Hi, our rehab robotics group needs a wearable backpack that helps people bend both elbows while they lift and hold things. We'll build about 20 a year for our own trials and for partner labs. Each forearm should get up to 60 N of help, at up to 200 mm/s, from a straight arm to 120 degrees of bend. One charge should last an hour of mixed use. With the power off, the wearer must still be able to move. If an arm gets caught, the pack has to let go by itself before 150 N, and the wearer needs a stop within reach.

It should feel like clothing. Please aim for 1.5 kg, with 2 kg as the hard limit. Leaving out whatever it straps on or hangs by, keep it within 450 mm high, 280 mm wide and 75 mm deep. It has to fit waists of 750 to 880 mm, upper arms up to 310 mm round and forearms up to 260 mm. We work in rooms of up to 25 °C, and nothing against the body may pass 43 °C. The cloth must be washable, and batteries must swap without tools. Between sessions it hangs on our rail hooks, which are about 8 mm wide. Our magnetic name badges, 93 x 28 x 6 mm, go on the outside, next to a control that sets how much help the wearer gets.

Parts and outside work should stay under 4,000 euros a pack. We have a normal workshop with lathes and mills, and the usual suppliers around us: castings, sewing, mouldings, circuit boards, sheet metal, gears, forgings, printed plastics and springs. Tell me early if any of these numbers don't go together.

---

**What a helped elbow asks for**

Take a pull on the forearm 70 mm below the elbow, led from a point 150 mm above it, both 50 mm in front of the joint. The distance between them shrinks from 220 mm with the arm straight to 73 mm at 120 degrees, so the drive must take in 147 mm. I give it 170 mm. At 60 N the elbow gets 60 x 0.05 = 3 Nm when straight and 4.7 Nm at 90 degrees. At 120 degrees the lever is only about 20 mm, which leaves 1.2 Nm. Each side delivers 60 N x 0.2 m/s = 12 W.

**The wearer's bones are the frame**

A rigid frame with a motor at each elbow needs no cord, but it must be matched to every arm length. It also hangs about 230 g of motor and gears on each arm. I put both drives on the back and pull each forearm by a cord in a sheath over the shoulder. Only a cuff of about 45 g then moves with the forearm.

**Drawing in 170 mm inside a flat pack**

- **Drum:** taking in 170 mm in one turn needs a 27 mm radius. At the 99 N worked out below that is 2.7 Nm, and about 59:1 of gearing. A loose cord can also spring off it.
- **Screw:** at 4,200 rpm a lead of 2.9 mm gives 200 mm/s without gears. Its motor would stand on edge, 42 mm deep against 33 mm for flat gearing, in a pack of 75 mm at most. A plain nut on an 8 mm screw would also hardly run backwards at that lead, so the wearer couldn't move with the power off.
- **Chain:** a sprocket of 7.3 mm radius needs only 0.72 Nm, and the run lies flat beside the spine.

Chain wins. Each side has a matched pair of 1.905 mm pitch stainless chains between a 24-tooth twin sprocket and an idler 206 mm above it. A brass block with two rows of eight teeth rides in the chains. It pulls the 1.2 mm wire rope in and also pushes it out. A spring keeps the chains taut.

**From motor to forearm**

A frameless motor gives 28 N mm per ampere. Two 20-to-80-tooth stages make 16:1; one pair would need a 320-tooth wheel 192 mm across. At 1.75 A and 92 % efficiency the sprocket gets 28 x 1.75 x 16 x 0.92 = 721 N mm, or 99 N at the chains. The pair breaks at 720 N. I allow 10 N of drag at the block, and a sheath that turns 180 degrees at a friction of 0.1. That leaves 89 x 0.73 = 65 N at the cuff. A load cell on the upper arm holds the pull at 60 N.

At 200 mm/s the motor turns at 4,200 rpm and needs 12.3 V plus 1.8 V for its winding, from a 25.9 V battery. It gives 49 of its rated 100 N mm. With no brake and no worm, an arm can turn the drive backwards.

The pinions are stainless on hard-anodised 7075 wheels. The sprocket shaft is hardened 420 stainless, because it carries teeth, two 4 mm journals and a pin hole.

**When an arm is caught**

The first large wheel is clamped between bronze washers by a disc spring and slips at 0.30 to 0.40 Nm; the motor's peak there is 0.24 Nm. An end stop therefore loads the chains with about 0.40 x 4 / 0.0073 = 220 N; I allow 230 N. Polyurethane buffers soften the blow. The sprocket's lower bearing then takes about 160 N from the chains and up to 20 N from the gears, against a static rating of roughly 220 N for its size.

At the forearm, a steel stud snaps into a slit acetal socket that opens at 90 to 120 N. That is above the drive's peak of just over 80 N and below the 150 N limit. At a sheath friction of 0.05 the peak would be 114 x 0.85 = 97 N, so the peak current must be set to the friction measured. The stop button sits on the right shoulder strap and cuts the motor supply in hardware.

**Where the pull goes in the cloth**

The sheath pushes back on a cord guide on the upper arm. If only a cuff held the guide, it would slide down the arm. So a tape runs from the guide up to a padded cap on the shoulder. It lies 16 degrees off the pull, and carries 60 / cos 16° = 62 N, with 17 N across. The forearm cuff tends to ride up, so a strap ties it to a band round the palm.

**Plate, battery and heat**

A 1.5 mm aluminium plate carries drives, boards and battery, and spreads the heat. It is closed under motors and drivers, with 4 mm of foam toward the wearer. Each bridge chip sheds about 2.2 W through a gap pad: 4.5 mm / (3 W/mK x 300 mm²) = 5 K/W, or 11 K. A small blower and the shell together remove about 1.1 W/K, so 10 W should stand 9 K over the room. The help must fade out when the plate under a motor reaches 36 °C; the model still has 41 °C.

The battery holds 25.9 x 0.85 = 22 Wh. It drops onto a blade connector in a tray.

Leads to the arms and the stop button leave beside the sheaths under the shoulder seam, and are tied to the plate first. No lead crosses the elbow.

**Making twenty, not thousands**

A 6,000 euro mould would put 300 euros on each pack in its first year. So covers, tray, guides and saddles are printed in nylon powder, and the chain shrouds are milled from acetal. Gear housings and decks are milled from 6061, with bearing seats and dowel holes cut from one zero. The plate is laser-cut, and shafts and ferrules are turned.

The cloth panels bend only one way at a time, so they are cut flat, shaped on forms and sewn. A PET sheet stiffens the yoke behind knob and badge. Motors, chains, bearings, battery, load cells, buckles, zip and stop button are bought. Stop block, shroud lid, wheels and cord guide each serve both sides.

**Putting it together and taking it apart**

1. Press nuts and bearings; screw the housings to the plate and set the shrouds in place.
2. Lower each sprocket, chain pair, idler and block in together, then close the shroud.
3. Fit decks with motors, set the slip clutches, and add covers, encoders, boards and tray.
4. Sew the harness, and close its four tabs through the plate.
5. Lay in sheaths and leads, plug them, then fit the inner cover and battery.
6. Join the shell at the shoulder seam and zip it shut.

The zip runs round both sides and the bottom, so the shell lifts like a flap for a battery swap. For washing, sheaths and cords lift out of slotted guides, uncut, and the plate comes off its tabs.

**Check against the brief**

- **60 N:** to be tested. The estimate is 65 N; at a sheath friction of 0.15 it falls to 55 N at the rated current. Then 60 N would take about 1.9 A, and the heat must be worked out again.
- **200 mm/s:** met by calculation, with about 14 V of 25.9 V.
- **Straight to 120 degrees:** met in travel, 170 mm against 147 mm. The help fades beyond about 105 degrees, to 1.2 Nm at 120 degrees: is that enough for your trials?
- **One hour:** to be tested. At a mean of 20 W a new battery gives 22 Wh / 20 W = 1.1 h. Steady lifting with both arms draws 2.1 A and lasts about 24 minutes. A battery that has lost a tenth of its capacity misses the hour, and must be replaced or a larger one fitted.
- **Moving with power off:** missed so far. The arm can turn the drive, but it feels like about 15 kg at the cord. A quick start may take 20 N, and the cord bows out as the arm bends, since nothing draws it in; to be tested. Up to 147 mm of loose cord can catch, and the model has no guard against that. Before release a stretch sleeve from cuff to cuff must be added, with one layer under the cord to guard the skin and one over it. Its cloth and cut have to be worked out, since the span of cord that it covers grows from 73 to 220 mm, to three times its length. With the sleeve on, the stud must still let go before 150 N, and the loose cord must draw tight without pinching the bent elbow; both are to be tested.
- **Letting go before 150 N:** set for 90 to 120 N; every pair must be proved.
- **Stop within reach:** met for the left hand, about 110 mm below the top of the right strap. The right hand's reach isn't shown; if it fails, the left strap needs a button too.
- **Mass:** the parts add up to about 1.7 kg. The 1.5 kg aim is missed; the 2 kg limit is met, with 0.3 kg left for the sleeves. Saving 0.2 kg would cost running time or pull: can you accept 1.7 kg?
- **Size:** met, about 390 mm high even with its hanging loop, under 240 mm wide, and 65 mm deep without the loop, against 450, 280 and 75 mm.
- **Fit:** met. The belt suits waists of 650 to 980 mm, and the cuffs open to 350 and 290 mm; you asked for 750 to 880, 310 and 260 mm.
- **Like clothing:** not shown; wearers must try it on.
- **43 °C at the body:** to be tested. In a hot pack the plate under a driver may be 7 K warmer than under the motor, where the fade-out is measured. The model's fade-out point of 41 °C would let it reach about 48 °C behind the foam, so the point must be lowered to 36 °C before release: 36 + 7 = 43 °C, with nothing to spare. The 36 °C point lies only 2 K above the 34 °C expected in a 25 °C room, so test the 7 K, and that full help lasts; if either fails, the plate needs more cooling.
- **Washing:** possible, but it takes tools: arm covers, stop button, knob and potentiometer must be unscrewed first.
- **Battery swap, hook, badge and control:** met. Zip, strap and lid open by hand, the loop's 9 mm top takes an 8 mm hook, and the 93 x 28 x 6 mm badge sits below the knob.
- **4,000 euros:** not costed. Tool-free processes, shared parts and bought units serve it, but quotes must be added up before release.
- **Wear:** the tiny chain pins are highly loaded, so the chains are a replacement item. Their life must be tested first, to set when they are changed.

design.py (build123d, millimetres) builds the pieces and their assembly, and ends with product, the parts list, where each made piece names the folder of its shop programs. Its other words: bodies: what moves as one, the first standing still; joins: how the copies of a body hold; joints: a tree, each at 0 in the pose drawn; stops: copies that meet at the end of a range; couples: gears, screws, belts and cables; springs: their two ends; cables: drawn only; order: each copy with the way it comes from, and how far; show: about six seconds of the product at work; stands: false if it is held, hung or bolted down; mounted: what a wall, door or bench holds; yearly: how many are made in a year; spec: the ratings, loads, sizes and flows of such a product; drives: what moves each axis; tools: tool points with their payload. Part 1 of 4:

FILE: design.py
"""Soft arm-assist wear: a cloth pack with two chain drives, each of which pulls a cord to a forearm cuff.

The pack's own frame has x across, y up from its bottom edge and z out from the wearer's back.
Sided pieces are drawn for +x and mirrored.
"""
import math
from functools import cache

from build123d import *


HANG = 220  # the pack's bottom edge above the belt's lowest point
SIDES = {"Right": 1, "Left": -1}
UP = (Align.CENTER, Align.CENTER, Align.MIN)
DOWN = (Align.CENTER, Align.CENTER, Align.MAX)

# Cloth body. Outlines are (x, y) or (x, y, corner radius).
CLOTH = 1
LAP, HEM_R = 8, 1.5  # of a lapped seam, and of the allowance that turns in at a crease
HOOK_T, PATCH = 1.6, 22  # hook-and-loop tape, mated, and the length of a small patch
CROWN = 57  # depth of the pack
BODY_SECTION = [(35, CROWN, 180), (90, 37, 41), (95.5, -3, 0)]  # x, z and radius of each bend
GLOSS_CENTRE, GLOSS_RADIUS, GLOSS_TOP = 139, 100, 238
GLOSS_LAP = (101, 106)  # the ellipse on which the glossy panel ends under the band
SIDE_SEAM = [(89, 95), (90, 122, 130), (48, 239)]
SIDE_TOP = [(56, 240), (68, 245), (77, 252), (84, 263), (89, 278), (93, 301), (95, 315)]  # where it meets the wing
YOKE_EDGE, YOKE_Z, YOKE_SLOPE = 227, 62, 22
YOKE_SECTION = [(44, 0, 260), (86, -10.5, 0)]
YOKE_OUTLINE = [(24, YOKE_EDGE - 1, 250), (52, 230, 8), (67, 245), (34, 344)]
WING_OUTLINE = [(63, 242), (76, 250, 40), (106, 285, 10), (114, 308), (114, 330), (24, 365), (28, 344)]
SHOULDER, SHOULDER_SLOPE = (34, 342), 24  # the shoulder line
WING_EAR = (105, 285, 24)
WING_CURL = 12
COLLAR_SECTION = [(340, 17.5, 0), (350.5, 13.3, 8), (352, CLOTH, HEM_R), (352 - LAP, CLOTH, 0)]  # y, z, radius
COLLAR_OUTLINE = [(38, 342, 1), (22, 357)]
BAND_APEX = (0, 155, 114)  # the lower band lies on a cone
BAND_RIBS = {6: -0.8, 18: -0.3, 30: 0.2, 42: 0.2, 54: 0.2, 64: 1, 72: 1}  # degrees round the glossy panel's lower edge, and lift
BAND_SEAM = [(50, 56), (83, 15)]
BOTTOM = [(36, 2, 130), (81, 21, 150), (118, 36, 16)]
CORNER = [(120, 56, 40), (109, 96, 30), (98, 112)]
GUSSET = [(22, 3.2, 10), (49, 8.7, 10), (111, 34.4, 0)]
GUSSET_TABS = [(-20, 20), (24, 47), (51, 69), (73, 100)]  # its allowances are clipped between these
GUSSET_VENTS, LINING_VENTS, VENT_W, VENT_FOOT = {29: 24, 36: 24, 43: 22, 55: 20, 62: 18}, (30, 37, 44), 4, 8  # x and length: the air's ways in
OUTLET, OUTLET_Z = (34, 15), 13  # the blower's air leaves downward, clear of the wearer
LOOP_FOOT, LOOP_KNEE, LOOP_TOP = (11, 25, 338), (23, 354), (4.5, 386)

# Knob and badge
KNOB_Y, KNOB_D, KNOB_SKIRT, KNOB_H, KNOB_FLUTES = 312, 19, 22, 13, 8
KNOB_SIDE = [(0, KNOB_H), (KNOB_D / 2, KNOB_H - 1, 0.8), (KNOB_D / 2, 5, 2), (KNOB_SKIRT / 2, 3, 1), (KNOB_SKIRT / 2, 0)]
FLUTE_D, FLUTE_AT, FLUTE_H = 8, 13.7, 5.6
KNOB_BORE, KNOB_DEPTH, KNOB_RECESS, KNOB_SCREW_Z = 6.1, 11.2, (13, 2.6), 7.5
POT_SHAFT, POT_FLAT, POT_BUSH, POT_LENGTH, POT_TURN = 6, 4.5, 7, 15, 300  # 16 mm potentiometer
BADGE_Y, BADGE = 258, (93, 28, 6)
POT_TAB = -7.8  # keeps the potentiometer from turning
KEEPER, BADGE_MAGNET, BADGE_MAGNETS = (26, 22, 0.6), 8, [(x, y) for x in (-7, 7) for y in (-6, 6)]
DOTS, DOT_PITCH = (44, 11), 1.9
RING_D, RING_WIRE, RING_AT, RING_LEAN = 28, 1.6, (-10.3, -10), 18

# Harness
STRAP_W, STRAP_T, STRAP_TIP, STRAP_SLOPE = 50, 4, (119, 303), 22
STRAP_BOW = 70  # from the lining to the strap's front
STRAP_EDGE = 104
STRAP_KNEE, STRAP_SLANT, STRAP_END = 110, 53, 32  # where the padding turns back toward the lining
LOCK, LOCK_AT = (30, 36, 4), 52
WEB_X, WEB_FOOT, WEB_TAIL = 76, 34, (270, 130)  # the tail lets a shoulder strap out to 670 mm
BELT_W, BELT_RUN, BELT_TAIL = 68, 295, 70  # for waists of 650 to 980 mm
BELT_SEAM, BELT_NARROW = 12, (100, 165)  # where it is sewn to itself, and where it tapers
BELT_CREASES = [(33, 42, -90, 1.5), (36.5, 42, -90, 1.5), (180, 0, -25, 80)]
ADJUSTER_AT, ADJUSTER_LEAN, ADJUSTER_TILT, ADJUSTER = (116, 66), 13, 52, (22, 80, 4)
BELT_BUCKLE = dict(strap=38, width=43.5, high=8.5, length=71, socket=49, slot=4, bar=4, wall=1.5, mouth=7.5)
CHEST_BUCKLE = dict(strap=20, width=26, high=7.5, length=48, socket=33, slot=3.2, bar=2.8, wall=1.3, mouth=5)
CHEST_Y = 208
ZIP_T, ZIP_TOP, ZIP_SLIDER = 1.2, 305, (7, 5)  # a concealed zip in the seam of both sides and the bottom
LINING_RIM = [(114, 308), (106, 285, 10), (98, 270, 20), (98, 108, 5)]
GUIDE_SLOT, GUIDE_SLOT_SIZE = (69, 320.5), (22, 13)  # sheath and leads leave here, under the shoulder seam; it passes the load cell on its cord
WEBBING = 25

# Back plate; heights on it are measured from its front face.
PAD, PAD_X, PLATE_T = 4, 87, 1.5  # the pad has two layers: screw heads and nuts lie in the one, and the other covers them
PLATE_X, PLATE_LOW, PLATE_NOTCH, PLATE_HIGH, PLATE_WAIST = 88, 30, (36, 42), 304, (77, 160, 264)
TAB_X, TAB_SLOT, TAB_BAR, TAB_TAIL = 18, (27, 4), 5, 28
TIE_AT, TIE_ROOM, TIE_W, TIE_SLOT = (37.5, 297), (6.4, 3.2), 2.5, (1.8, 3.2)
CLINCH_HOLE, STANDOFF_H, BOARD_T = 4.2, 6, 1.6
M3_CLEAR, M3_SINK = 3.4, 6.9
ANVIL_HOLE = 8  # under each lay shaft: a 5.5 mm anvil backs its bearing's inner ring through here

# Gearing: two stages of 20 to 80 teeth, about the sprocket's axis
DRIVE = (57, 75)
MODULE, PINION_TEETH, WHEEL_TEETH, BACKLASH = 0.6, 20, 80, 0.04
CENTRES = MODULE * (PINION_TEETH + WHEEL_TEETH) / 2
LAY_ANGLE, MOTOR_ANGLE, MOTOR_LEAD, ENCODER_LEAD = 160, 100, 60, 45
SHAFT, COLLAR, CROSS_PIN = 4, 5.5, 1.5
BEARING_D, BEARING_W, BEARING_SEAT, BEARING_LIP, BEARING_BOSS = 9, 4, 8.99, 7.6, 12.2  # 684 ZZ in a 9 N7 bore
DOWEL, DOWEL_PILOT, DOWEL_PRESS, DOWEL_SLIP, DOWEL_DEPTH = 2.5, 2.3, 2.48, 2.52, 3.5
IDLER_PIN_SEAT, LEAD_IN = 3.98, 0.3
WHEEL_BOSS, WHEEL_FACE, WHEEL_HUB, WHEEL_HUB_D, WHEEL_BORE = 1, 3.6, 3.6, 10, 4.02
WHEEL_HOLES = (6, 14.5, 12)  # count, radius, diameter
WHEEL_H = WHEEL_BOSS + WHEEL_FACE + WHEEL_HUB
# The lay wheel is clamped between two greased bronze washers by a disc spring. Its nut is set, at about 200 N, so that it slips at 0.30 to 0.40 N m,
# against the motor's peak of 0.24: so the rotor's run into an end stop brings 230 N at most into chain, sprocket and idler.
LAY_FACE, LAY_HOLES, LAY_BORE = 2.5, (6, 15, 11), 9.1
SLIP_D, SLIP_BOSS, SLIP_FLANGE, SLIP_JOURNAL, SLIP_NECK, SLIP_FLAT, SLIP_H = 16, 0.8, 0.8, 9, 8, 3.3, 9.3
FRICTION_T, PRESSURE_T, WASHER_PLAY = 0.5, 0.8, 0.2
DISC_ID, DISC_T, DISC_CONE, DISC_SQUEEZE = 8.2, 0.6, 0.45, 0.15  # DIN 2093 B 16
SLIP_PITCH, SLIP_THREAD, SLIP_NUT = 0.75, 3.1, (11, 2)  # M8 fine; the nut's flats and height
BUSH_D, BUSH_L, BUSH_SEAT = 5.5, 4, 5.48  # the idler's wrapped bush, which bears 2.2 kN
FLOOR, SILL, DECK_Z, DECK_T, END_PLAY = 1.6, 4.6, 19.8, 3, 0.1
DECK_TOP = DECK_Z + DECK_T
TOP_BEARING = DECK_TOP - SILL
PINION_BOSS, PINION_FACE, PINION_HUB, PINION_HUB_D, PINION_Z = 0.7, 4, 3.8, 9, DECK_TOP + 0.2
WHEEL_ROOM, PINION_ROOM, FLOOR_ROOM, FLOOR_BOSS, HOUSING_R, HOUSING_EAR, DECK_EAR = 25.2, 7.1, 23.5, 14, 26.6, 3.4, 4.2
DECK_POCKET = 1.8
GEAR_COVER_Z, GEAR_DOME_Z, GEAR_LUG = DECK_TOP + 5.9, DECK_TOP + 10.3, 2.2
MAGNET_D, MAGNET_H, MAGNET_SEAT, MAGNET_SINK, SHAFT_TOP = 3, 2, 3.1, 0.6, DECK_TOP + 2.8

# Frameless motor with an inner rotor, bonded in a sleeve under the deck. At the chain, rotor and gears act as 15 kg.
STATOR_D, STATOR_BORE, STACK, WINDINGS, STATOR_RIM = 40, 25.5, 8, 3.6, 1.5
ROTOR_D, ROTOR_BORE, ROTOR_L = 24.7, 17, 12
SLEEVE_D, SLEEVE_BORE, SLEEVE_ROOM, SLEEVE_Z, MOTOR_VENT = 42.4, 40.05, 39, 8.2, (13.5, 9)  # a vent's radius and diameter
STACK_TOP = DECK_Z - 1 - WINDINGS
ROTOR_Z = STACK_TOP - (STACK + ROTOR_L) / 2
ROTOR_SEAT, ROTOR_RIM, ROTOR_WEB, MOTOR_FLAT = 16.97, (19, 0.8), 2.5, 1.5

# Chain: a matched pair of 1.905 mm pitch stainless roller chains, 360 N each, run oiled
PITCH, ROLLER, CHAIN_INNER, CHAIN_PLATE, CHAIN_HIGH, CHAIN_PIN, CHAIN_WIDE = 1.905, 1.19, 1.27, 0.25, 1.7, 0.55, 2.8
TEETH, TOOTH_W, TOOTH_TIP, ROLLER_SEAT, SEAT_ANGLE, FLANK_R = 24, 1.1, 7.7, 1.25, 134, 4.5  # ISO 606 tooth form
CHAIN_R = PITCH / 2 / math.sin(math.pi / TEETH)
RUN_LINKS, STRANDS = 108, 3  # links in a straight run; from one strand to the other
IDLER_Y, SPROCKET_HUB, SPROCKET_W = RUN_LINKS * PITCH, 11.6, STRANDS + TOOTH_W
CHAIN_Z = TOP_BEARING - END_PLAY - WHEEL_H - SPROCKET_W / 2
STROKE = 170
FULL_STROKE = round(math.degrees(STROKE / CHAIN_R), 1)  # degrees of the sprocket
RATED_PULL, CORD_SPEED = 60, 200  # N at the cuff, and mm/s at that pull
# The motor makes 61 V for each m/s of cord. On 25.9 V it pays out 420 mm/s, 300 degrees a second at the elbow; coasting, or switched off, it runs free to 565 mm/s.
TORQUE_CONSTANT, RATED_AMPS, PEAK_AMPS, GEAR_EFFICIENCY = 28, 1.75, 2.2, 0.92  # N mm an ampere; the driver's comparator cuts at the peak current
# At the sprocket, N mm. The rated torque pulls the chains with 99 N, a seventh of what breaks them; the block takes 10 N, and the sheath's
# 180 degrees at a friction of 0.1 leave 65 N at the cuff, 82 N at peak. The load cell in the cord guide holds the pull at 60 N, lifting or lowering.
RATED_TORQUE, PEAK_TORQUE = (TORQUE_CONSTANT * amps * (WHEEL_TEETH / PINION_TEETH) ** 2 * GEAR_EFFICIENCY for amps in (RATED_AMPS, PEAK_AMPS))

# Shroud, stop block and take-up
SHROUD_R, SHROUD_OUT, SHROUD_H, SHROUD_STEP, SHROUD_END, LID_T, LID_START = 11.5, 17.5, 11, 28, 220, 1.5, 6
SHROUD_WAIST = (-10.4, 30, 190)  # its inner side is cut back between the two wheels
SHROUD_HOLLOWS, HOLLOW_X, HOLLOW_DEPTH = [(46, 94), (106, 152), (164, 180)], (-9, 7), 3.2  # in its underside, between the screws
CHAIN_ROOM, SPROCKET_ROOM, LANE_W, LANE_FLOOR, LANE_SHIFT = 8.9, 8.7, 2.7, 4.7, 0.25  # a roller needs 9.15 to climb over a tooth
BLOCK_Y, BLOCK_FLOOR, BLOCK, BLOCK_PLAY, BLOCK_TEETH = 9 * PITCH, 3, (7.4, 24, 7.8), 0.2, 8
RACK_TIP, RACK_MOUTH, RACK_MOUTH_AT = 0.6, 1.5, 0.45  # from the rollers' line; the block's teeth never leave the chain
BUFFER, BUFFER_SEAT = (6, 2, 12), (5.8, 4)  # 52 N/mm: it gives 4.4 mm at most before the lay wheel slips
BLOCK_REACH = BLOCK[1] / 2 + BUFFER[2] - BUFFER_SEAT[1]
CORD_X, CORD_Z, CORD_D, CORD_WAY, CORD_HOLE, SHEATH_D = 12, 7, 1.2, 2, 1.5, 4
WIRE_STOP, WIRE_STOP_SEAT = (3, 4), 3.2
WIRE_STOP_DEPTH = BUFFER_SEAT[1] + WIRE_STOP[1] + 0.2
FERRULE_D, FERRULE_L, FERRULE_SEAT, FERRULE_DEPTH = 5.46, 10, 5.4, 7
FERRULE_FLOOR, FERRULE_BORE, FERRULE_KNURL, FERRULE_MOUTH = 2, 4.1, (1, 6), 4.9
SLIDE_W, SLIDE_FLOOR, SLIDE_L, SLIDE_HEEL, SLIDE_BOSS, TAKE_UP, RETREAT = 9, 1.5, 22, 6, 8, 2, 0.5
IDLER_LOW, IDLER_TOP, IDLER_PLAY = -SPROCKET_W / 2, SHROUD_H - CHAIN_Z - 0.15, 0.1  # it floats between slide and lid
SPRING_D, SPRING_WIRE, SPRING_COILS, SPRING_FREE, SPRING_FITTED = 5.6, 0.7, 10, 24, 18
SHROUD_SCREWS = [(-0.6, 158), (-0.6, 40), (-0.6, 100), (-8, 216.5)]
HOME_SWITCH, HOME_TURN = (26, 9, 4), 50  # it trips 15 mm before the cord is paid right out, so homing leaves the arm free

# Electrics and their covers
BATTERY, BATTERY_Y, TRAY_WALL, TRAY_FLOOR, TRAY_LUG = (72, 35, 31), 169.5, 1.8, 2.6, 41.5
BATTERY_PAD, BATTERY_LID = (60, 26, 3), 2.5
TRAY_RIM = TRAY_FLOOR + BATTERY[2] + 2.2
PULL_TAB = (45, 15, 0.3)
DOCK_AT, DOCK, DOCK_EAR, DOCK_TAIL = (25, 10), (17, 10), (2, 1.2), (9, 8)  # off centre, so that the battery goes in one way only
BLADES, BLADE, BLADE_PITCH = 5, (0.6, 6, 7), 3
BLOWER, BLOWER_Y, BLOWER_LUG, BLOWER_HOLES = (30, 10), 68, 3, [(-12, 12), (12, 12)]
SPOUT, SPOUT_Z, SPOUT_END = (26, 7.6), 2.4, 11.5
THERMISTOR, THERMISTOR_AT = (5, 12, 0.8), (40, 106)  # on the plate under the motor, beside the gear housing
DRIVER, DRIVER_AT, BRIDGE_AT = (42, 42), (22, 213), (-4, 2)
GAP_PAD = (20, 15, 5.5)  # under each driver's bridge; the board squeezes it by 1 mm
CONTROLLER, CONTROLLER_Y = (86, 48), 261
BOARD_INSET = 4.2
SMALL_BOARD_T, SMALL_HOLE, SMALL_PILOT = 1, 2.4, 1.7
ENCODER_BOARD, ENCODER_HOLES = (-4.5, 22, 15), [(10, -4.6), (10, 4.6)]  # x from, x to, width
CONTROLLER_PLUGS = dict(battery=(0, -18), power=(15, -18), control=(27.5, -19), encoder=(39, -9.5), home=(39, 0), arm=(39, 9), knob=(-29, 13), stop=(29, 13.3), blower=(-30, 20))
DRIVER_PLUGS = dict(power=(-8, 16), control=(5.5, 17), phases=(-6.5, -16), halls=(7, -17), plate=(18, -9))
ENCODER_CABLE = 3.2  # six cores, screened
POWER_PLUG_H, SIGNAL_PLUG_H, STOP_PLUG_H = 9.8, 6.3, 7.3  # JST XH or XA, SH, and GH, mated
ARM_BOARD, ARM_HOLES, ARM_BOARD_AT, ARM_PLUG = (20, 22), [(-7, 0), (7, 0)], -7.5, 4.5
COVER_WALL, COVER_LUG = 1, 2.5
COVER_PLAN = [(87, 42, 23), (87, 122, 10), (76, 138, 10), (76, 288, 3)]
COVER_ARCH = [(87, -5), (87, 23, 5), (76, 34.4, 25), (55, 38, 30)]
COVER_SIDE = [(30, 19.6), (79, 38, 40), (192, 38, 40), (235, 27, 60), (300, 19)]
COVER_SCREWS = [(50, 36.5), (82, 152), (82, 272)]
COVER_HATCH = (81, 46)  # the battery is swapped through here

# Arm side: saddle, cuffs and stop button
ARM_X, LEAD_D, STOP_LEAD_D = 76, 2.5, 3.2
SHEATH_BEND, SHEATH_LEAN = 27, 25  # it leaves the pack leaning toward the arm
SHEATH_LOOP, SHEATH_OVER = 45, 70  # beyond the saddle it is 380 mm long, of which a wearer takes 280 to 350; parked, the rest stands out as a loop
STRAP_FACE = -STRAP_BOW - STRAP_T / 2
SADDLE_Z, SADDLE_L, SADDLE_FLANGE, SADDLE_WAY, SADDLE_WALL, SADDLE_SLOT = -26, 16, 23.5, (11.5, 4.4), 1.3, (4.3, 25)  # the slot's width and slant
# Worn, the shoulder cap swings out from its root on the strap and lies over the shoulder's point, where its stay keeps it from slipping off. From that root,
# behind the shoulder, cap and anchor tape run 290 mm to a guide that is 80 mm further out: 16 degrees off the pull, with 62 N along them and 17 N across.
SHOULDER_CAP_T, SHOULDER_CAP_ROOT, SHOULDER_CAP_NECK, SHOULDER_CAP_END = 2.5, -11, (26, -36, -60), 232  # the neck's width, and the z between which it widens
STAY_W, STAY_Y, STAY_TURN, STAY_END = 20, 244, 25, 79
CUFF_W, CUFF_T, UPPER_CUFF, FORE_CUFF, UPPER_CUFF_Y = 40, 2.5, (42, 104), (72, 44), 166
CUFF = dict(thick=CUFF_T, corners=(7, 20), lap=135)  # they open to upper arms of 350 mm and forearms of 290 mm
HAND_ROOM, HAND_BAND = (60, 31), dict(thick=CLOTH, corners=(4, 14), lap=104)  # it opens to hands of 250 mm, with 35 mm of lap
FLANGE, FLANGE_T, STITCH_D, STITCH_PITCH = 35, 1.6, 1.5, 4
WEB_BAR, WEB_BAR_AT, WEB_BAR_ROOT, CHEEK, WEB_SEAM = 7, (27, 2.5), 1, 4, 32  # the bar is bent with 6 MPa at the rated pull, and 12 when the breakaway opens
GUIDE_W, GUIDE_AXIS, GUIDE_TOP, GUIDE_SEAT, CAP_H, CAP_SINK, CAP_CLAMP = 23, 9.5, 6.5, 5.7, 5, 2, [(-8.3, 16.5), (8.3, 16.5)]
GUIDE_SPINE, GUIDE_NOSE, GUIDE_MOUTH, MOUTH_ANGLE, INSERT = 8, 6, 6, 40, (3, 4)
LOAD_CELL, LOAD_CELL_Y, THRUST_FLANGE, THRUST_L = (12, 2, 4), 8, (8, 1.5), 10
CUFF_Z = STRAP_FACE - UPPER_CUFF[1] - 3 * CUFF_T - HOOK_T
ARM_Z = CUFF_Z - GUIDE_AXIS
ANCHOR_Y, ANCHOR_TAIL = 258, 98  # the lock sets the anchor tape between 70 and 200 mm, for any upper arm
# Worn, the tape is set so that the guide's mouth is 150 mm above the elbow, and the hand strap so that the eye is 70 mm below it:
# 220 mm apart with the arm straight, 73 mm at 120 degrees. The cord gives 59 to 229 mm.
FORE_Y = 72  # the top of the forearm cuff, cord wound in
HAND_LOCK_Y, HAND_TURN, HAND_TAIL = -27, -88, 42  # the lock sets the hand band between 150 and 270 mm from the forearm plate's bar
LINK_D, LINK_WIRE, EYE_T, EYE_HOLE, EYE_RIM, EYE_Z = 12, 1.4, 3, 2.5, 3.5, 9
LINK_REACH = math.sqrt((LINK_D / 2 - LINK_WIRE) ** 2 - (EYE_T / 2) ** 2) + EYE_HOLE / 2 - 0.02  # from the ring's centre to an eye's
SOCKET_TAB, SOCKET_EYE = 6.5, 3.8
SOCKET_D, SOCKET_H, SOCKET_FLOOR, SOCKET_BORE, SOCKET_PILOT, SOCKET_LIP, SOCKET_SLIT = 11.5, 24, 11, 7.2, 6.2, 6.25, 1
STUD_HEAD, STUD_NECK, STUD_HEAD_L, STUD_L, STUD_POCKET, STUD_Z = 7, 6, 4, 14, 6, 17.5
STOP_AT, STOP_BOX, STOP_LID, STOP_HOLE, STOP_KEY, STOP_TRAVEL = (84, 208), (28, 42, 24), 2, 16.2, (1.7, 9.3), 4
STOP_SCREWS, STOP_LEAD_Y = [(0, -18), (0, 18)], 12


# ---------------------------------------------------------------- sketches and folded cloth

def polar(radius, degrees, about=(0, 0)):
    return (about[0] + radius * math.cos(math.radians(degrees)), about[1] + radius * math.sin(math.radians(degrees)))


def both(half):
    """A symmetric outline from its right half."""
    return [*half, *[(-p[0], *p[1:]) for p in reversed(half)]]


def outline(points):
    """A polygon; a third number rounds that corner."""
    with BuildSketch(mode=Mode.PRIVATE) as shape:
        Polygon(*[p[:2] for p in points], align=None)
        for x, y, *radius in points:
            if radius and radius[0]:
                fillet(shape.vertices().sort_by_distance((x, y, 0))[0], radius[0])
    return shape.sketch


def prism(points, low=0, high=100):
    with BuildPart(mode=Mode.PRIVATE) as cutter:
        with BuildSketch(Plane.XY.offset(low)):
            add(outline(points))
        extrude(amount=high - low, dir=(0, 0, 1))
    return cutter.part


def rolled(ribs, lift=0):
    """A surface that unrolls flat, through fold lines (point, point, radius), moved out by lift.
    Two lines that follow each other lie in one plane; a radius of None is the largest that fits."""
    lines = [(Vector(a), Vector(b)) for a, b, _ in ribs]
    normals = [(c + d - a - b).cross(b - a).normalized() for (a, b), (c, d) in zip(lines, lines[1:])]
    start, faces = [p + normals[0] * lift for p in lines[0]], []
    for k, (a, b) in enumerate(lines[1:], 1):
        before, after, along = normals[k - 1], normals[min(k, len(normals) - 1)], (b - a).normalized()
        slope, radius = math.tan(math.radians(before.get_angle(after)) / 2), ribs[k][2]
        if radius is None:
            radius = int(0.42 * min((p - a).cross(along).length for p in lines[k - 1] + lines[k + 1]) / slope)
        into, out = along.cross(before), along.cross(after)
        p, q = a - into * radius * slope, a + out * radius * slope
        faces.append(Face(Wire.make_polygon([start[0], p + before * lift, p + before * lift + b - a, start[1]])))
        if radius:
            arc = Edge.make_tangent_arc(p + before * lift, into, q + after * lift)
            faces.append(Face.extrude(arc, b - a))
        start = [q + after * lift, q + after * lift + b - a]
    surface = Shell(faces) if len(faces) > 1 else Shell(faces[0])
    return surface, normals


def cloth(ribs, thick=CLOTH, lift=0, inside=None, holes=()):
    """A flat-cut piece as it is folded: the surface through ribs, trimmed by a solid and thickened outward."""
    surface, normals = rolled(ribs, lift)
    faces = [face for whole in surface.faces() for face in ((whole & inside or Shell()) if inside else whole).faces()]
    surface = Shell(faces) if len(faces) > 1 else Shell(faces[0])
    flat = surface.faces().filter_by(GeomType.PLANE).sort_by(SortBy.AREA)[-1]
    wanted = rolled(ribs, lift + thick / 10)[0]
    outward = wanted.distance_to(flat.center() + flat.normal_at() * thick / 10) < thick / 20
    with BuildPart() as piece:
        add(Solid.thicken(surface, thick if outward else -thick))
        for place, d in holes:
            with Locations(place):
                Cylinder(d / 2, 4 * thick, mode=Mode.SUBTRACT)
    return piece.part


def across(section, low, high, plane=Plane.XY):
    """Parallel fold lines along the plane's y, through a section of (x, z, radius)."""
    return [(plane.from_local_coords((x, low, z)), plane.from_local_coords((x, high, z)), r) for x, z, r in section]


def strip(section, width, thick, plane=Plane.XY):
    """Webbing of one width, folded through a section that lies in the middle of its thickness."""
    return cloth(across(section, -width / 2, width / 2, plane), thick, -thick / 2)


def folded(pattern, creases):
    """A flat pattern along x, folded at creases of (x, slant, angle, radius): the piece, and where the pattern's last part comes to lie."""
    place, rest, faces = Location(), pattern.face(), []
    for x, slant, angle, radius in creases:
        crease, length, way = Pos(x, 0) * Rot(0, 0, slant), math.radians(abs(angle)) * radius, math.copysign(1, angle)
        onward, axis = Plane(crease * Rot(0, 90, 0)), Pos(0, 0, -way * radius)
        flat, rest = rest.split(onward, Keep.BOTTOM), rest.split(onward, Keep.TOP)
        zone, rest = rest.split(onward.offset(length), Keep.BOTTOM), rest.split(onward.offset(length), Keep.TOP)
        bent = lambda u: axis * Rot(0, angle * u / length, 0) * axis.inverse()
        corners = [crease.inverse() * Pos(edge.position_at(0)) for edge in zone.outer_wire().order_edges()]
        corners = [(bent(length / 2).inverse() * bent(p.position.X) * Pos(0, p.position.Y)).position for p in corners]
        roll = Face.extrude(Edge.make_tangent_arc((0, -400), (1, 0), (bent(length) * Pos(0, -400)).position), (0, 800, 0))
        faces += [place * flat, place * crease * (roll & bent(length / 2) * prism([(p.X, p.Y) for p in corners], -radius, radius)).face()]
        place *= crease * bent(length) * Pos(-length, 0) * crease.inverse()
    surface = Shell([*faces, place * rest])
    first = surface.faces().sort_by_distance(faces[0].center())[0]
    return Solid.thicken(surface, -CLOTH * first.normal_at().Z), place


def height(ribs, x, y, lift=0):
    return rolled(ribs, lift)[0].find_intersection_points(Axis((x, y, 200), (0, 0, -1)))[0][0].Z


def left_hand(make):
    with BuildPart() as piece:
        add(mirror(make(), Plane.YZ, mode=Mode.PRIVATE))
    return piece.part


def arch(half):
    return [*[(-x, z, r) for x, z, r in reversed(half)], *half]


UPWARD = Plane(origin=(0, 0, 0), x_dir=(0, 1, 0), z_dir=(0, 0, 1))  # for sections of (y, z)
BODY = across(arch(BODY_SECTION), 20, 340)
YOKE_PLANE = Plane(origin=(0, YOKE_EDGE, YOKE_Z), x_dir=(1, 0, 0), z_dir=(0, *polar(1, 90 - YOKE_SLOPE)))
YOKE = across(arch(YOKE_SECTION), -20, 150, YOKE_PLANE)


def on_yoke(y):
    """The place on the yoke's outer face at height y."""
    return YOKE_PLANE.location * Pos(0, (y - YOKE_EDGE) / math.cos(math.radians(YOKE_SLOPE)), CLOTH)


@cache
def wing_plane():
    """Under the yoke's slanted seam and out to the ear; its y runs inward along the shoulder line."""
    low, top = [Vector(x, y, height(YOKE, x, y, -CLOTH - 0.2)) for x, y in (YOKE_OUTLINE[-2], SHOULDER)]
    normal = (Vector(WING_EAR) - low).cross(top - low).normalized()
    x, y = polar(1, 180 - SHOULDER_SLOPE)
    inward = Vector(x, y, -(normal.X * x + normal.Y * y) / normal.Z)
    return Plane(origin=top, x_dir=inward.cross(normal), z_dir=normal)


@cache
def band_ribs():
    apex, spots = Vector(BAND_APEX), []
    for angle, lift in BAND_RIBS.items():
        x, y = polar(GLOSS_LAP[0], angle - 90)[0], polar(GLOSS_LAP[1], angle - 90)[1] + GLOSS_CENTRE
        spots.append(Vector(x, y, height(BODY, x, y, CLOTH + lift)))
    spots = [*[Vector(-p.X, p.Y, p.Z) for p in reversed(spots)], *spots]
    ends = (0, len(spots) - 1)
    return [(apex + (p - apex) * 1.8, apex + (p - apex) * 0.9, 0 if k in ends else None) for k, p in enumerate(spots)]


def gloss_disc(radius):
    return Solid.make_cylinder(radius, 100, Plane((0, GLOSS_CENTRE, -10)))


# ---------------------------------------------------------------- the cloth body

def make_glossy_panel():
    lapped = [(x + (LAP if y > 150 else 2.5), min(y, GLOSS_TOP), *r) for x, y, *r in SIDE_SEAM]  # on the steep flank 2.5 across is a full lap of cloth
    with BuildPart(mode=Mode.PRIVATE) as lower:
        with BuildSketch():
            with Locations((0, GLOSS_CENTRE)):
                Ellipse(*GLOSS_LAP)
                Rectangle(200, 120, align=(Align.CENTER, Align.MIN))
        extrude(amount=100)
    return cloth(BODY, inside=prism(both([(lapped[0][0], 20), *lapped[1:]])) & lower.part)


def make_right_side_panel():
    """Its allowance turns in on the zip."""
    (x0, z0, _), (x1, z1, _) = BODY_SECTION[1:]
    z = ZIP_T + 2 * CLOTH
    section = [(0, CROWN, 0), *BODY_SECTION[:2], (x0 + (x1 - x0) * (z - z0) / (z1 - z0), z, HEM_R - CLOTH), (x1 - LAP, z, 0)]
    allowance = prism([(80, 125), (110, 125), (110, ZIP_TOP), (80, ZIP_TOP)], 0, z)
    return cloth(across(section, 20, 340), lift=CLOTH, inside=prism([*SIDE_SEAM, *SIDE_TOP, (110, SIDE_TOP[-1][1]), (110, 112)]) + allowance)


def yoke_holes():
    return [(on_yoke(KNOB_Y), POT_BUSH + 0.5), (on_yoke(KNOB_Y) * Pos(POT_TAB, 0), 3.2), *[(on_yoke(BADGE_Y) * Pos(p), BADGE_MAGNET + 0.5) for p in BADGE_MAGNETS]]


def make_yoke():
    return cloth(YOKE, inside=prism(both(YOKE_OUTLINE)), holes=yoke_holes())


def make_yoke_stiffener():
    shape = both([(48, 243, 6), (55, 256, 10), (23, 340, 6)])
    return cloth(YOKE, lift=-CLOTH, inside=prism(shape), holes=yoke_holes())


def guide_slots():
    with BuildSketch(mode=Mode.PRIVATE) as slots:
        for side in SIDES.values():
            with Locations((side * GUIDE_SLOT[0], GUIDE_SLOT[1])):
                RectangleRounded(*GUIDE_SLOT_SIZE, 4, rotation=-side * SHOULDER_SLOPE)
    return slots.sketch


def make_right_wing():
    """It curls over the shoulder line, and its allowance turns in on the lining."""
    ribs = across([(-130, 0, 0), (0, 0, WING_CURL), (*polar(25, -55), 0)], -93, 30, wing_plane())
    foot = [p + (q - p) * ((CLOTH - p.Z) / (q.Z - p.Z)) for p, q in zip(ribs[1][:2], ribs[2][:2])]
    inward = Vector(*polar(LAP, -90 - SHOULDER_SLOPE))
    return cloth([*ribs[:2], (*foot, HEM_R), (*[p + inward for p in foot], 0)], inside=prism(WING_OUTLINE) - extrude(guide_slots(), 2 * CLOTH, mode=Mode.PRIVATE))


def make_top_binding():
    wings = [prism([(side * x, y) for x, y in ((25, 340), (40, 340), (40, 350), (25, 350))], 0, 2 * CLOTH) for side in SIDES.values()]
    return cloth(across(COLLAR_SECTION, -50, 50, UPWARD), inside=prism(both(COLLAR_OUTLINE)) - wings)


def make_centre_band():
    shape = prism(both([*BOTTOM[:2], (110, 30), (110, 90)])) & prism(both([(BAND_SEAM[1][0], -5), *reversed(BAND_SEAM)]))
    return cloth(band_ribs(), lift=CLOTH, inside=shape - gloss_disc(GLOSS_RADIUS))


def make_right_corner_band():
    """Its outer edge comes down at a slant on the zip, and is sewn down on it."""
    lapped = [(x - LAP, y - LAP / 2) for x, y in BAND_SEAM]
    shape = prism([(0, BOTTOM[0][1]), *BOTTOM, *CORNER, (0, 112)], ZIP_T) & prism([(lapped[0][0], 120), *lapped, (140, 0), (140, 120)])
    return cloth(band_ribs(), inside=shape - gloss_disc(GLOSS_RADIUS))


def make_bottom_gusset():
    """Closes the pack between the band and the zip; its allowances turn in under the one and on the other."""
    floor, rise = Plane(origin=(0, 0, 0), x_dir=(1, 0, 0), z_dir=(0, -1, 0)), Vector(0, 0, 1)
    corners, low, bend = [Vector(x, y) for x, y, _ in arch(GUSSET)], ZIP_T + CLOTH / 2, HEM_R + CLOTH / 2
    under_band = lambda p: height(band_ribs(), p.X, p.Y, CLOTH if abs(p.X) < 70 else 0) - 0.8
    tabs, edge = [], []
    for span in sorted({(side * a, side * b)[::side] for a, b in GUSSET_TABS for side in SIDES.values()}):
        p, q = next((p, q) for p, q in zip(corners, corners[1:]) if p.X < span[0] < q.X)
        ends, inward = [p + (q - p) * ((x - p.X) / (q.X - p.X)) for x in span], rise.cross(q - p).normalized() * (LAP - CLOTH)
        tops = [end + rise * under_band(end) for end in ends]
        slope = inward + rise * min(under_band(top + inward) - top.Z for top in tops)
        for fold, wall, flange in ((tops, -rise * 4, slope), ([end + rise * low for end in ends], rise * 4, inward)):
            tabs.append(cloth([(*[at + shift for at in fold], r) for shift, r in ((wall, 0), (Vector(), bend), (flange, 0))], lift=-CLOTH / 2))
        edge += [(top.X, top.Z - bend) for top in tops]
    with BuildPart(mode=Mode.PRIVATE) as room:
        with BuildSketch(floor):
            add(outline([*edge, (GUSSET[-1][0], low + bend + 3), (GUSSET[-1][0], low + bend + 0.3), (-GUSSET[-1][0], low + bend + 0.3), (-GUSSET[-1][0], low + bend + 3)]))
            for x, length in GUSSET_VENTS.items():
                with Locations(*both([(x, VENT_FOOT + length / 2)])):
                    SlotOverall(length, VENT_W, rotation=90, mode=Mode.SUBTRACT)
            with Locations((0, OUTLET_Z)):
                RectangleRounded(*OUTLET, 4, mode=Mode.SUBTRACT)
        extrude(amount=50, both=True)
    with BuildPart() as gusset:
        add(cloth(across([(x, -y, r) for x, y, r in arch(GUSSET)], 0, 50, floor), lift=-CLOTH / 2, inside=room.part))
        add(tabs)
    return gusset.part


def make_lining():
    with BuildPart() as lining:
        with BuildSketch():
            top = polar(15, 180 - SHOULDER_SLOPE, (SHOULDER[0], SHOULDER[1] + 5))
            add(outline(both([*BOTTOM, *CORNER[:2], *reversed(LINING_RIM[1:]), (115, top[1] - 42, 3), (*top, 10)])))
            add(guide_slots(), mode=Mode.SUBTRACT)
            with Locations(*both([(x, 319) for x in LINING_VENTS])):
                SlotOverall(22, VENT_W, rotation=90, mode=Mode.SUBTRACT)
        extrude(amount=-CLOTH)
    return lining.part


def make_zip():
    """Its two tapes lie one on the other, with the coil along their outer edge."""
    side = BODY_SECTION[-1][0]
    with BuildPart() as zipper:
        with BuildSketch():
            rim = add(outline(both([*BOTTOM, *CORNER[:2], (side, 110, 5), (side, ZIP_TOP + 20)])))
            add(offset(rim, -LAP, mode=Mode.PRIVATE), mode=Mode.SUBTRACT)
            Rectangle(300, ZIP_TOP, align=(Align.CENTER, Align.MIN), mode=Mode.INTERSECT)
            with Locations((0, BOTTOM[0][1])):
                Rectangle(ZIP_SLIDER[0], 2 * ZIP_SLIDER[1], mode=Mode.SUBTRACT)
        extrude(amount=ZIP_T, dir=(0, 0, 1))
    return zipper.part


def make_zip_slider():
    with BuildPart() as slider:
        with BuildSketch():
            Rectangle(*ZIP_SLIDER, align=(Align.CENTER, Align.MIN))
            add(outline(both([(2, -5, 1.5), (3.5, 0)])))  # the pull
        extrude(amount=ZIP_T, dir=(0, 0, 1))
    return slider.part


def make_hanging_loop():
    """Tape that lies flat at its feet and turns over the hook."""
    z = -1.5 * CLOTH
    top, knee = Vector(*LOOP_TOP, z), Vector(*LOOP_KNEE, z)
    down, back = (knee - top).normalized(), Vector(0.15, 0, -1)
    half = [((LOOP_FOOT[0], LOOP_FOOT[2], z), (*LOOP_FOOT[1:], z), 0), (top + down * 5, knee, 1.6), (top + back * 3.5, top + back * 11, 1.6)]
    other = [(*[Vector(-p.X, p.Y, p.Z) for p in map(Vector, (a, b))], r) for a, b, r in reversed(half)]
    return cloth(half + other, lift=-CLOTH / 2)


def make_hanger_hook():
    """The hook that the pack hangs on; its throat's floor is the origin."""
    with BuildPart() as hook:
        with BuildSketch(Plane.YZ):
            add(outline([(3, 2.5), (-8, 2.5, 3), (-8, -19, 5), (18, -19), (18, -14.5), (0, -14.5, 1), (0, -0.5, 1), (3, -0.5)]))
        extrude(amount=3.8, both=True)
        fillet(hook.edges().filter_by(Axis.Z).filter_by_position(Axis.Z, -0.6, 2.6).group_by(Axis.Y)[-1], 1.8)
        with BuildSketch(Plane.XZ.offset(-15)):
            with Locations((0, -13)):
                RectangleRounded(20, 12, 3)
        extrude(amount=-30)
        with Locations((0, 32, -7)):
            Box(12, 22, 1.6, mode=Mode.SUBTRACT)
        with Locations((0, 10, -8)):
            Box(8, 11, 1.2)  # catch
        with Locations((-8.5, 9, -16), (8.5, 9, -16)):
            Box(2, 13, 5)  # cheeks
    return hook.part


def make_ring():
    with BuildPart() as ring:
        Torus((RING_D - RING_WIRE) / 2, RING_WIRE / 2)
    return ring.part


# ---------------------------------------------------------------- knob and badge

def make_knob():
    with BuildPart() as knob:
        with BuildSketch(Plane.XZ):
            add(outline([(0, 0), *reversed(KNOB_SIDE)]))
        revolve(axis=Axis.Z)
        with PolarLocations(FLUTE_AT, KNOB_FLUTES):
            Cylinder(FLUTE_D / 2, FLUTE_H, align=UP, mode=Mode.SUBTRACT)
        Cylinder(KNOB_RECESS[0] / 2, KNOB_RECESS[1], align=UP, mode=Mode.SUBTRACT)  # over the panel nut
        Cylinder(KNOB_BORE / 2, KNOB_DEPTH, align=UP, mode=Mode.SUBTRACT)  # for a 6 mm D shaft
        with Locations(Location((0, 0, KNOB_SCREW_Z), (-90, 0, 0))):
            Cylinder(1.5, KNOB_D, align=UP, mode=Mode.SUBTRACT)  # M3 for the set screw
    return knob.part


def make_potentiometer_body():
    with BuildPart() as body:
        Cylinder(8.25, 12, align=DOWN)
        with Locations((0, -9, -1)):
            Box(15, 8, 2)
        with Locations(*[(x, -15, -1) for x in (-5, 0, 5)], *[(x, -10, -10) for x in (-3, 3)]):
            Box(1.6, 5, 0.5)
        with Locations((POT_TAB, 0)):
            Box(1.2, 2.8, 2 * CLOTH, align=UP)
        Cylinder(POT_BUSH / 2, 5, align=UP)
        Cylinder(2.55, 5, align=UP, mode=Mode.SUBTRACT)
    return body.part


def make_potentiometer_shaft():
    with BuildPart() as shaft:
        with Locations((0, 0, 0.1)):
            Cylinder(2.5, 6, align=UP)
        with BuildSketch(Plane.XY.offset(5.4)):
            Circle(POT_SHAFT / 2)
        extrude(amount=POT_LENGTH - 5.4)
        with Locations((0, POT_FLAT, 5.8)):
            Box(POT_SHAFT, POT_SHAFT, POT_LENGTH, align=UP, mode=Mode.SUBTRACT)
    return shaft.part


def badge_window(margin=0):
    return DOTS[0] * DOT_PITCH + 1 + margin, DOTS[1] * DOT_PITCH + 0.5 + margin


def make_badge_case():
    with BuildPart() as case:
        with BuildSketch():
            RectangleRounded(*BADGE[:2], 2)
        extrude(amount=BADGE[2])
        chamfer(case.edges().group_by(Axis.Z)[-1], 0.8)
        with Locations((0, 0, BADGE[2] - 1.6)):
            Box(*badge_window(), 2, align=UP, mode=Mode.SUBTRACT)
        add(make_badge_keeper(), mode=Mode.SUBTRACT)
    return case.part


def make_badge_keeper():
    with BuildPart(mode=Mode.PRIVATE) as keeper:
        Box(*KEEPER, align=UP)
    return keeper.part


def make_badge_matrix():
    with BuildPart() as matrix:
        Box(*badge_window(), 0.6, align=UP)
    return matrix.part


def make_badge_lamps():
    with BuildPart() as lamp:
        Box(1.6, 0.8, 0.5, rotation=(0, 0, 45), align=UP)
    return Part(Compound([lamp.part.solid().moved(place) for place in GridLocations(DOT_PITCH, DOT_PITCH, *DOTS).local_locations]).wrapped)


def make_badge_bar():
    with BuildPart() as bar:
        with BuildSketch():
            RectangleRounded(*KEEPER[:2], 4)
        extrude(amount=-1)
    return bar.part


# ---------------------------------------------------------------- straps, belt and their hardware

def doubled(bar, gap, tail):
    """Section of an end that turns round a bar at the origin and is sewn back on itself."""
    z, x, radius = (gap + CLOTH) / 2, (bar + CLOTH) / 2 + 0.1, max(1.5, bar / 2 - 0.5)
    return [(x, z, radius), (x, -z, radius), (-4, -z, 2), (-x - 8, z - CLOTH - 0.05, 2), (-tail, z - CLOTH - 0.05, 0)]


ADJUSTER_PITCH = (ADJUSTER[0] - ADJUSTER[2]) / 2
TAB_BAR_PLACE = Pos(*ADJUSTER_AT, -2 * CLOTH - ADJUSTER[2] / 2) * Rot(0, 0, ADJUSTER_LEAN)
ADJUSTER_PLACE = TAB_BAR_PLACE * Rot(0, ADJUSTER_TILT, 0) * Pos(ADJUSTER_PITCH, 0)
BELT_BAR_PLACE = ADJUSTER_PLACE * Pos(ADJUSTER_PITCH, 0) * Rot(0, -ADJUSTER_TILT, 0)
BELT_FLAT = BELT_BAR_PLACE * Pos(0, 0, ADJUSTER[2] / 2 + CLOTH)


@cache
def hanging_belt():
    """The right belt between its two bars, and the place of the buckle's bar."""
    (start, end), half = BELT_NARROW, BELT_BUCKLE["strap"] / 2 - 0.5
    edge = [(0, -BELT_W / 2), (start, -BELT_W / 2), (end, -half), (BELT_RUN, -half)]
    pattern = outline([*edge, *[(x, -y) for x, y in reversed(edge)]])
    piece, last = folded(pattern, BELT_CREASES)
    return BELT_FLAT * piece, BELT_FLAT * last * Pos(BELT_RUN, 0, -3 - CLOTH / 2)


LOCK_LIFT, LOCK_PITCH = STRAP_T / 2 + CLOTH + LOCK[2] / 2, (LOCK[0] - LOCK[2]) / 2


def on_slant(run, lift=0):
    """The (y, z) of a place on a shoulder strap's way from its knee to the lining, lifted toward the wearer."""
    return polar(lift, 90 - STRAP_SLANT, polar(run, 180 - STRAP_SLANT, (STRAP_KNEE, -STRAP_BOW)))


STRAP_ROOT = Plane(origin=(*STRAP_TIP, 0), x_dir=(*polar(1, 90 - STRAP_SLOPE), 0))  # its y runs inward across the strap


def strap_ribs():
    z, inner = -CLOTH - STRAP_T / 2, STRAP_EDGE - STRAP_W
    over = across([(-28, z, 0), (0, z, 7), (0, -STRAP_BOW, 36)], 0, STRAP_W, STRAP_ROOT)
    under = [((STRAP_EDGE, *on_slant(run)), (inner, *on_slant(run)), radius) for run, radius in ((0, 30), (STRAP_END, 0))]
    return over + under


def make_right_shoulder_strap():
    return cloth(strap_ribs(), STRAP_T, -STRAP_T / 2)


def make_right_shoulder_cap():
    """Only its narrow root is sewn to the shoulder strap, on which it lies while the pack hangs."""
    neck, start, end = SHOULDER_CAP_NECK
    with BuildPart(mode=Mode.PRIVATE) as pattern:
        with BuildSketch(Plane(STRAP_ROOT.origin, STRAP_ROOT.y_dir, STRAP_ROOT.x_dir)):
            add(outline([(-1, SHOULDER_CAP_ROOT), (neck, SHOULDER_CAP_ROOT), (neck, start, 15), (STRAP_W + 1, end), (STRAP_W + 1, 2 * STRAP_FACE), (-40, 2 * STRAP_FACE), (-40, end), (-1, end)]))
        extrude(amount=120, both=True)
        with Locations((0, SHOULDER_CAP_END)):
            Box(300, 200, 300, align=(Align.CENTER, Align.MIN, Align.CENTER), mode=Mode.INTERSECT)
    return cloth(strap_ribs(), SHOULDER_CAP_T, STRAP_T / 2, pattern.part)

def make_cap_stay():
    """Sewn under the shoulder strap and on its cap; parked, it lies in a loop toward the middle."""
    under, over = STRAP_FACE + STRAP_T + CLOTH / 2, STRAP_FACE - SHOULDER_CAP_T - CLOTH / 2
    return strip([(STAY_END, under, 0), (STAY_TURN, under, 3), (STAY_TURN, over, 3), (STAY_END, over, 0)], STAY_W, CLOTH)


def three_bars(width, length, bar):
    width, length = width - bar, length - bar
    with BuildPart() as glide:
        with BuildSketch(Plane.XZ):
            with Locations((width / 2, 0)):
                Circle(bar / 2)
        sweep(path=outline(both([(width / 2, -length / 2, 3.5), (width / 2, length / 2, 3.5)])).wire())
        Cylinder(bar / 2 - 0.3, length, rotation=(90, 0, 0))
    return glide.part


def make_adjuster():
    return three_bars(*ADJUSTER)


def make_strap_lock():
    return three_bars(*LOCK)  # for 25 mm webbing


def make_strap_tab():
    fold = doubled(LOCK[2], LOCK[2], 23)
    return strip([(-23, fold[0][1], 0), *fold], WEBBING, CLOTH)


def make_strap_webbing():
    """From the lining round the lock's middle bar; its tail is folded against the lining."""
    z, layer, slope = -1.5 * CLOTH, (LOCK[2] + CLOTH) / 2, math.tan(math.radians(STRAP_SLANT))
    out, back = (on_slant(LOCK_AT - layer, LOCK_LIFT + way * layer) for way in (-1, 1))
    foot = lambda spot: (spot[0] - (z - spot[1]) / slope, z, 3)
    fold, tip = WEB_TAIL
    return strip([(WEB_FOOT, z, 0), foot(out), (*out, 1.5), (*back, 1.5), foot(back), (fold, z, 1.5), (fold, z - 4, 1.5), (tip, z - CLOTH - 0.05, 0)], WEBBING, CLOTH, UPWARD)


def make_belt_tab():
    fold = doubled(ADJUSTER[2], ADJUSTER[2], 19)
    return strip([(-19, fold[0][1], 0), *fold], BELT_W, CLOTH)


def make_right_belt():
    start, end = doubled(ADJUSTER[2], ADJUSTER[2], BELT_SEAM), doubled(BELT_BUCKLE["bar"], 5, BELT_TAIL)
    middle, buckle = hanging_belt()
    with BuildPart() as belt:
        add(middle)
        add(strip([(-1, start[0][1], 0), *start], BELT_W, CLOTH, Plane(BELT_BAR_PLACE * Rot(0, 0, 180))))
        add(strip([(-1, end[0][1], 0), *end], BELT_BUCKLE["strap"] - 1, CLOTH, Plane(buckle)))
    return belt.part


def make_chest_strap():
    fold = doubled(CHEST_BUCKLE["bar"], 4.4, 26)
    return strip([(-58, fold[0][1], 0), *fold], CHEST_BUCKLE["strap"], CLOTH)


def buckle_socket(strap, width, high, length, socket, slot, bar, wall, mouth):
    deep = socket - 2.6 * bar - 2 * slot
    with BuildPart() as half:
        with BuildSketch():
            with Locations((-socket / 2, 0)):
                RectangleRounded(socket, width, 0.1 * width)
            with Locations(*[(-mouth - 0.45 * (deep - mouth), side * width * 0.62) for side in (-1, 1)]):
                Ellipse(0.42 * (deep - mouth), 0.27 * width, mode=Mode.SUBTRACT)
        extrude(amount=high / 2, both=True)
        with BuildSketch(Plane.XZ):
            Polygon((0, -high / 2), (0, high / 2), (-deep * 0.7, high / 2), (-socket, 0.2 * high), (-socket, -0.2 * high), (-deep * 0.7, -high / 2), align=None)
        extrude(amount=width, both=True, mode=Mode.INTERSECT)
        with Locations((-deep / 2, 0)):
            Box(deep, 0.84 * width, high - 2 * wall, mode=Mode.SUBTRACT)
        with Locations((-mouth - 0.43 * (deep - mouth), 0)):
            Box(0.86 * (deep - mouth), width + 1, high - 2 * wall, mode=Mode.SUBTRACT)
        with Locations(*[(bar + slot / 2 - socket + k * (bar + slot), 0) for k in (0, 1)]):
            Box(slot, strap + 1, 2 * high, mode=Mode.SUBTRACT)
    return half.part


def buckle_plug(strap, width, high, length, socket, slot, bar, wall, mouth):
    tip, base = socket - 2.6 * bar - 2 * slot - 1, length - socket
    arm, thick = 0.42 * width - 0.2, 0.09 * width
    with BuildPart() as half:
        with BuildSketch():
            Polygon((1, arm - thick), (1, arm), (-mouth - 0.2, arm), (-mouth - 0.2, width / 2), (-(mouth + tip) / 2, 0.46 * width), (-tip, 0.24 * width), (-tip, 0.17 * width), (-(mouth + tip) / 2, arm - thick), align=None)
            mirror(about=Plane.XZ)
            with Locations((1 - tip * 0.42, 0)):
                Rectangle(tip * 0.84, 0.12 * width)
        extrude(amount=high / 2 - wall - 0.2, both=True)
        with BuildSketch(Plane.XZ):
            Polygon((0.1, high / 2), (0.1, -high / 2), (0.2 * base, -high / 2), (base, -0.2 * high), (base, 0.2 * high), (0.2 * base, high / 2), align=None)
        extrude(amount=width / 2, both=True)
        fillet(half.edges().group_by(Axis.X)[-1].filter_by(Axis.Z), 0.1 * width)
        with Locations(*[(base - bar - slot / 2 - k * (bar + slot), 0) for k in (0, 1)]):
            Box(slot, strap + 1, 2 * high, mode=Mode.SUBTRACT)
    return half.part


def make_plate_tab():
    """Sewn to the lining, led through a slot of the back plate, whose edge lies at x = 0, and closed by a patch of hook and loop."""
    front, turn, closed = PAD + PLATE_T + CLOTH / 2, TAB_BAR + CLOTH / 2 + 0.4, 1.5 * CLOTH + HOOK_T
    return strip([(-TAB_TAIL, CLOTH / 2, 0), (turn, CLOTH / 2, 1.5), (turn, front, 1.5), (-1.5, front, 2), (-5, closed, 2), (-TAB_TAIL, closed, 0)], WEBBING, CLOTH)


def make_closure_patch():
    with BuildPart() as patch:
        Box(PATCH, WEBBING, HOOK_T, align=UP)
    return patch.part


def make_battery_strap():
    """Round tray and lid; a patch of hook and loop closes it."""
    x, top, lap = BATTERY[1] / 2 + 0.3 + TRAY_WALL + CLOTH / 2, TRAY_RIM + BATTERY_LID - CLOTH / 2, PATCH / 2
    over = top + CLOTH + HOOK_T
    return strip([(lap, top, 0), (-x, top, 1.5), (-x, -CLOTH / 2, 1.5), (x, -CLOTH / 2, 1.5), (x, over, 1.5), (-lap - 4, over, 0)], WEBBING, CLOTH)


def cuff_lap(wide, high, out, thick, corners, lap):
    """Section of a cuff's lap, so far out from the middle of its inner layer."""
    far, x, top = corners[1], (wide + thick) / 2, high + thick / 2
    end = top + x - lap / 2 - far * (2 - math.pi / 2)
    return [(x + out, end, 0), (x + out, top + out, far + out), (-x - out, top + out, far + out), (-x - out, end, 0)]


def cuff(room, width, sizes):
    """A strap that laps itself, round a room of (wide, high) above the origin."""
    thick = sizes["thick"]
    inner, outer = (cuff_lap(*room, out, **sizes) for out in (0, thick + HOOK_T))
    return strip([*inner[:3], *[(p[0], -thick / 2, sizes["corners"][0]) for p in (inner[3], outer[0])], *outer[1:]], width, thick)


def closure(room, width, sizes):
    """The hook tape of one layer and the loop tape of the other, as one."""
    return strip(cuff_lap(*room, (sizes["thick"] + HOOK_T) / 2, **sizes), width - 2, HOOK_T)


def make_upper_cuff():
    return cuff(UPPER_CUFF, CUFF_W, CUFF)


def make_forearm_cuff():
    return cuff(FORE_CUFF, CUFF_W, CUFF)


def make_hand_band():
    """It goes round the palm, against the root of the thumb."""
    return cuff(HAND_ROOM, WEBBING, HAND_BAND)


def make_upper_closure():
    return closure(UPPER_CUFF, CUFF_W, CUFF)


def make_forearm_closure():
    return closure(FORE_CUFF, CUFF_W, CUFF)


def make_hand_closure():
    return closure(HAND_ROOM, WEBBING, HAND_BAND)


ANCHOR_BAR = Vector(ANCHOR_Y, STRAP_FACE - SHOULDER_CAP_T - CLOTH - LOCK[2] / 2)  # y, z
GUIDE_BAR = Vector(UPPER_CUFF_Y + WEB_BAR_AT[0], CUFF_Z - WEB_BAR_AT[1])
LOCK_SHIFT, LOCK_LAYER = (WEB_BAR - LOCK[2]) / 2, (LOCK[2] + CLOTH) / 2  # the tape lies flat on the thick bar and the thin one
ANCHOR_RUN = math.sqrt((GUIDE_BAR - ANCHOR_BAR).length ** 2 - LOCK_SHIFT ** 2) - LOCK_PITCH


def threaded(tail):
    """Section of webbing that comes from +x, turns round a lock's middle bar at the origin, and leaves its tail on itself."""
    lies = LOCK_LAYER - CLOTH - 0.05
    return [(-LOCK_LAYER, LOCK_LAYER, 1.5), (-LOCK_LAYER, -LOCK_LAYER, 1.5), (LOCK[0] - 13, -LOCK_LAYER, 3), (LOCK[0] - 4, lies, 3), (tail, lies, 0)]


def make_anchor_tape():
    """Sewn round the cord guide's bar at the origin, and threaded through the lock on the shoulder cap."""
    *through, (x, z, _) = threaded(ANCHOR_TAIL)
    lock_end = [(x - ANCHOR_RUN, z + LOCK_SHIFT, r) for x, z, r in (*through, (x, z - 2 * CLOTH, 0))]
    return strip([*reversed(lock_end), *doubled(WEB_BAR, WEB_BAR, WEB_SEAM)], WEBBING, CLOTH)


HAND_FLOOR = CLOTH / 2 + 0.05 - CUFF_T - FORE_CUFF[1]
HAND_LOCK_Z = HAND_FLOOR + CLOTH + 0.2 + LOCK_LAYER


def make_hand_strap():
    """Keeps the forearm cuff from riding up: sewn round the forearm plate's bar, and threaded through the lock on the hand band."""
    y, z = WEB_BAR_AT
    sewn = [(y + b, z + a, r) for a, b, r in reversed(doubled(WEB_BAR, WEB_BAR, WEB_SEAM))]
    lock_end = [(HAND_LOCK_Y - a, HAND_LOCK_Z - b, r) for a, b, r in threaded(HAND_TAIL)]
    return strip([*sewn, (sewn[-1][0], HAND_FLOOR, 5), (HAND_TURN, HAND_FLOOR, 1.5), (HAND_TURN, HAND_FLOOR + 4, 1.5), (HAND_TURN + 12, lock_end[0][1], 3), *lock_end], WEBBING, CLOTH, UPWARD)


# ---------------------------------------------------------------- gears and shafts

LAY = polar(CENTRES, LAY_ANGLE)
MOTOR = polar(CENTRES, MOTOR_ANGLE, LAY)
HOUSING_SCREWS = [*[polar(28.6, a) for a in (35, -55, -125)], polar(10.6, 232, LAY)]
DOWELS = [polar(27.6, -90), polar(10, 175, LAY)]
MOTOR_VENTS = [polar(MOTOR_VENT[0], MOTOR_ANGLE + turn, MOTOR) for turn in (-85, -40, 55, 100)]
GEAR_COVER_SCREWS = [(3, -17), (3, 18.5), polar(12.5, 110, MOTOR)]
ENCODER_SCREWS = [tuple(Vector(p).rotate(Axis.Z, ENCODER_LEAD))[:2] for p in ENCODER_HOLES]


def gear(teeth):
    """Involute teeth of 20 degrees, one on +x."""
    pitch, tip, root = MODULE * teeth / 2, MODULE * (teeth / 2 + 1), MODULE * (teeth / 2 - 1.25)
    base = pitch * math.cos(math.radians(20))
    involute = lambda r: math.sqrt((r / base) ** 2 - 1) - math.acos(base / r)
    flare = lambda r: 0.15 * MODULE / root if r == root else 0
    half = lambda r: math.degrees((math.pi * MODULE / 2 - BACKLASH) / 2 / pitch + involute(pitch) - involute(max(r, base)) + flare(r))
    radii, edges = [root, (root + pitch) / 2, pitch, (pitch + tip) / 2, tip], []
    for k in range(teeth):
        at, step = k * 360 / teeth, 360 / teeth
        rise, fall = [polar(r, at - half(r)) for r in radii], [polar(r, at + half(r)) for r in reversed(radii)]
        edges += [Edge.make_spline(rise), Edge.make_three_point_arc(rise[-1], polar(tip, at), fall[0]), Edge.make_spline(fall),
                  Edge.make_three_point_arc(fall[-1], polar(root, at + step / 2), polar(root, at + step - half(root)))]
    return Face(Wire(edges))


def sprocket():
    """Each gap is a round seat, from which two flanks curve away to the tips."""
    pitch_point, seat, way_out = (CHAIN_R, 0), ROLLER_SEAT / 2, 180 - SEAT_ANGLE / 2
    foot, centre = polar(seat, way_out, pitch_point), polar(seat + FLANK_R, way_out, pitch_point)
    head = polar(FLANK_R, way_out + 180 + 11, centre)  # just beyond the tips
    with BuildSketch(mode=Mode.PRIVATE) as gap:
        with BuildLine():
            RadiusArc((CHAIN_R - seat, 0), foot, seat)
            RadiusArc(foot, head, -FLANK_R)
            Line(head, (head[0], 0))
            mirror(about=Plane.XZ)
        make_face()
    with BuildSketch(mode=Mode.PRIVATE) as teeth:
        Circle(TOOTH_TIP)
        with PolarLocations(0, TEETH):
            add(gap.sketch, mode=Mode.SUBTRACT)
    return teeth.sketch


def turned(profile):
    """A solid of revolution through (radius, z)."""
    with BuildPart(mode=Mode.PRIVATE) as blank:
        with BuildSketch(Plane.XZ):
            Polygon(*profile, align=None)
        revolve(axis=Axis.Z)
    return blank.part


def drilled(d, depth):
    """A hole from z = 0 down, with the drill's point."""
    return turned([(0, 0), (d / 2, 0), (d / 2, -depth), (0, -depth - 0.3 * d)])


JOURNAL = [(0, 0.8), (SHAFT / 2 - 0.3, 0.8), (SHAFT / 2, 1.1), (SHAFT / 2, SILL), (COLLAR / 2, SILL)]
WHEEL_PIN = WHEEL_H - WHEEL_HUB / 2
OUTPUT_WHEEL_Z, LAY_WHEEL_Z = TOP_BEARING - END_PLAY, TOP_BEARING + BEARING_W
LAY_PINION = (OUTPUT_WHEEL_Z - WHEEL_BOSS - WHEEL_FACE - 0.4, OUTPUT_WHEEL_Z - WHEEL_BOSS + 0.4)
LAY_TOP = LAY_WHEEL_Z + SLIP_H
SLIP_FACE = SLIP_BOSS + SLIP_FLANGE  # from here up: friction washer, lay wheel, friction washer, pressure washer, disc spring and nut
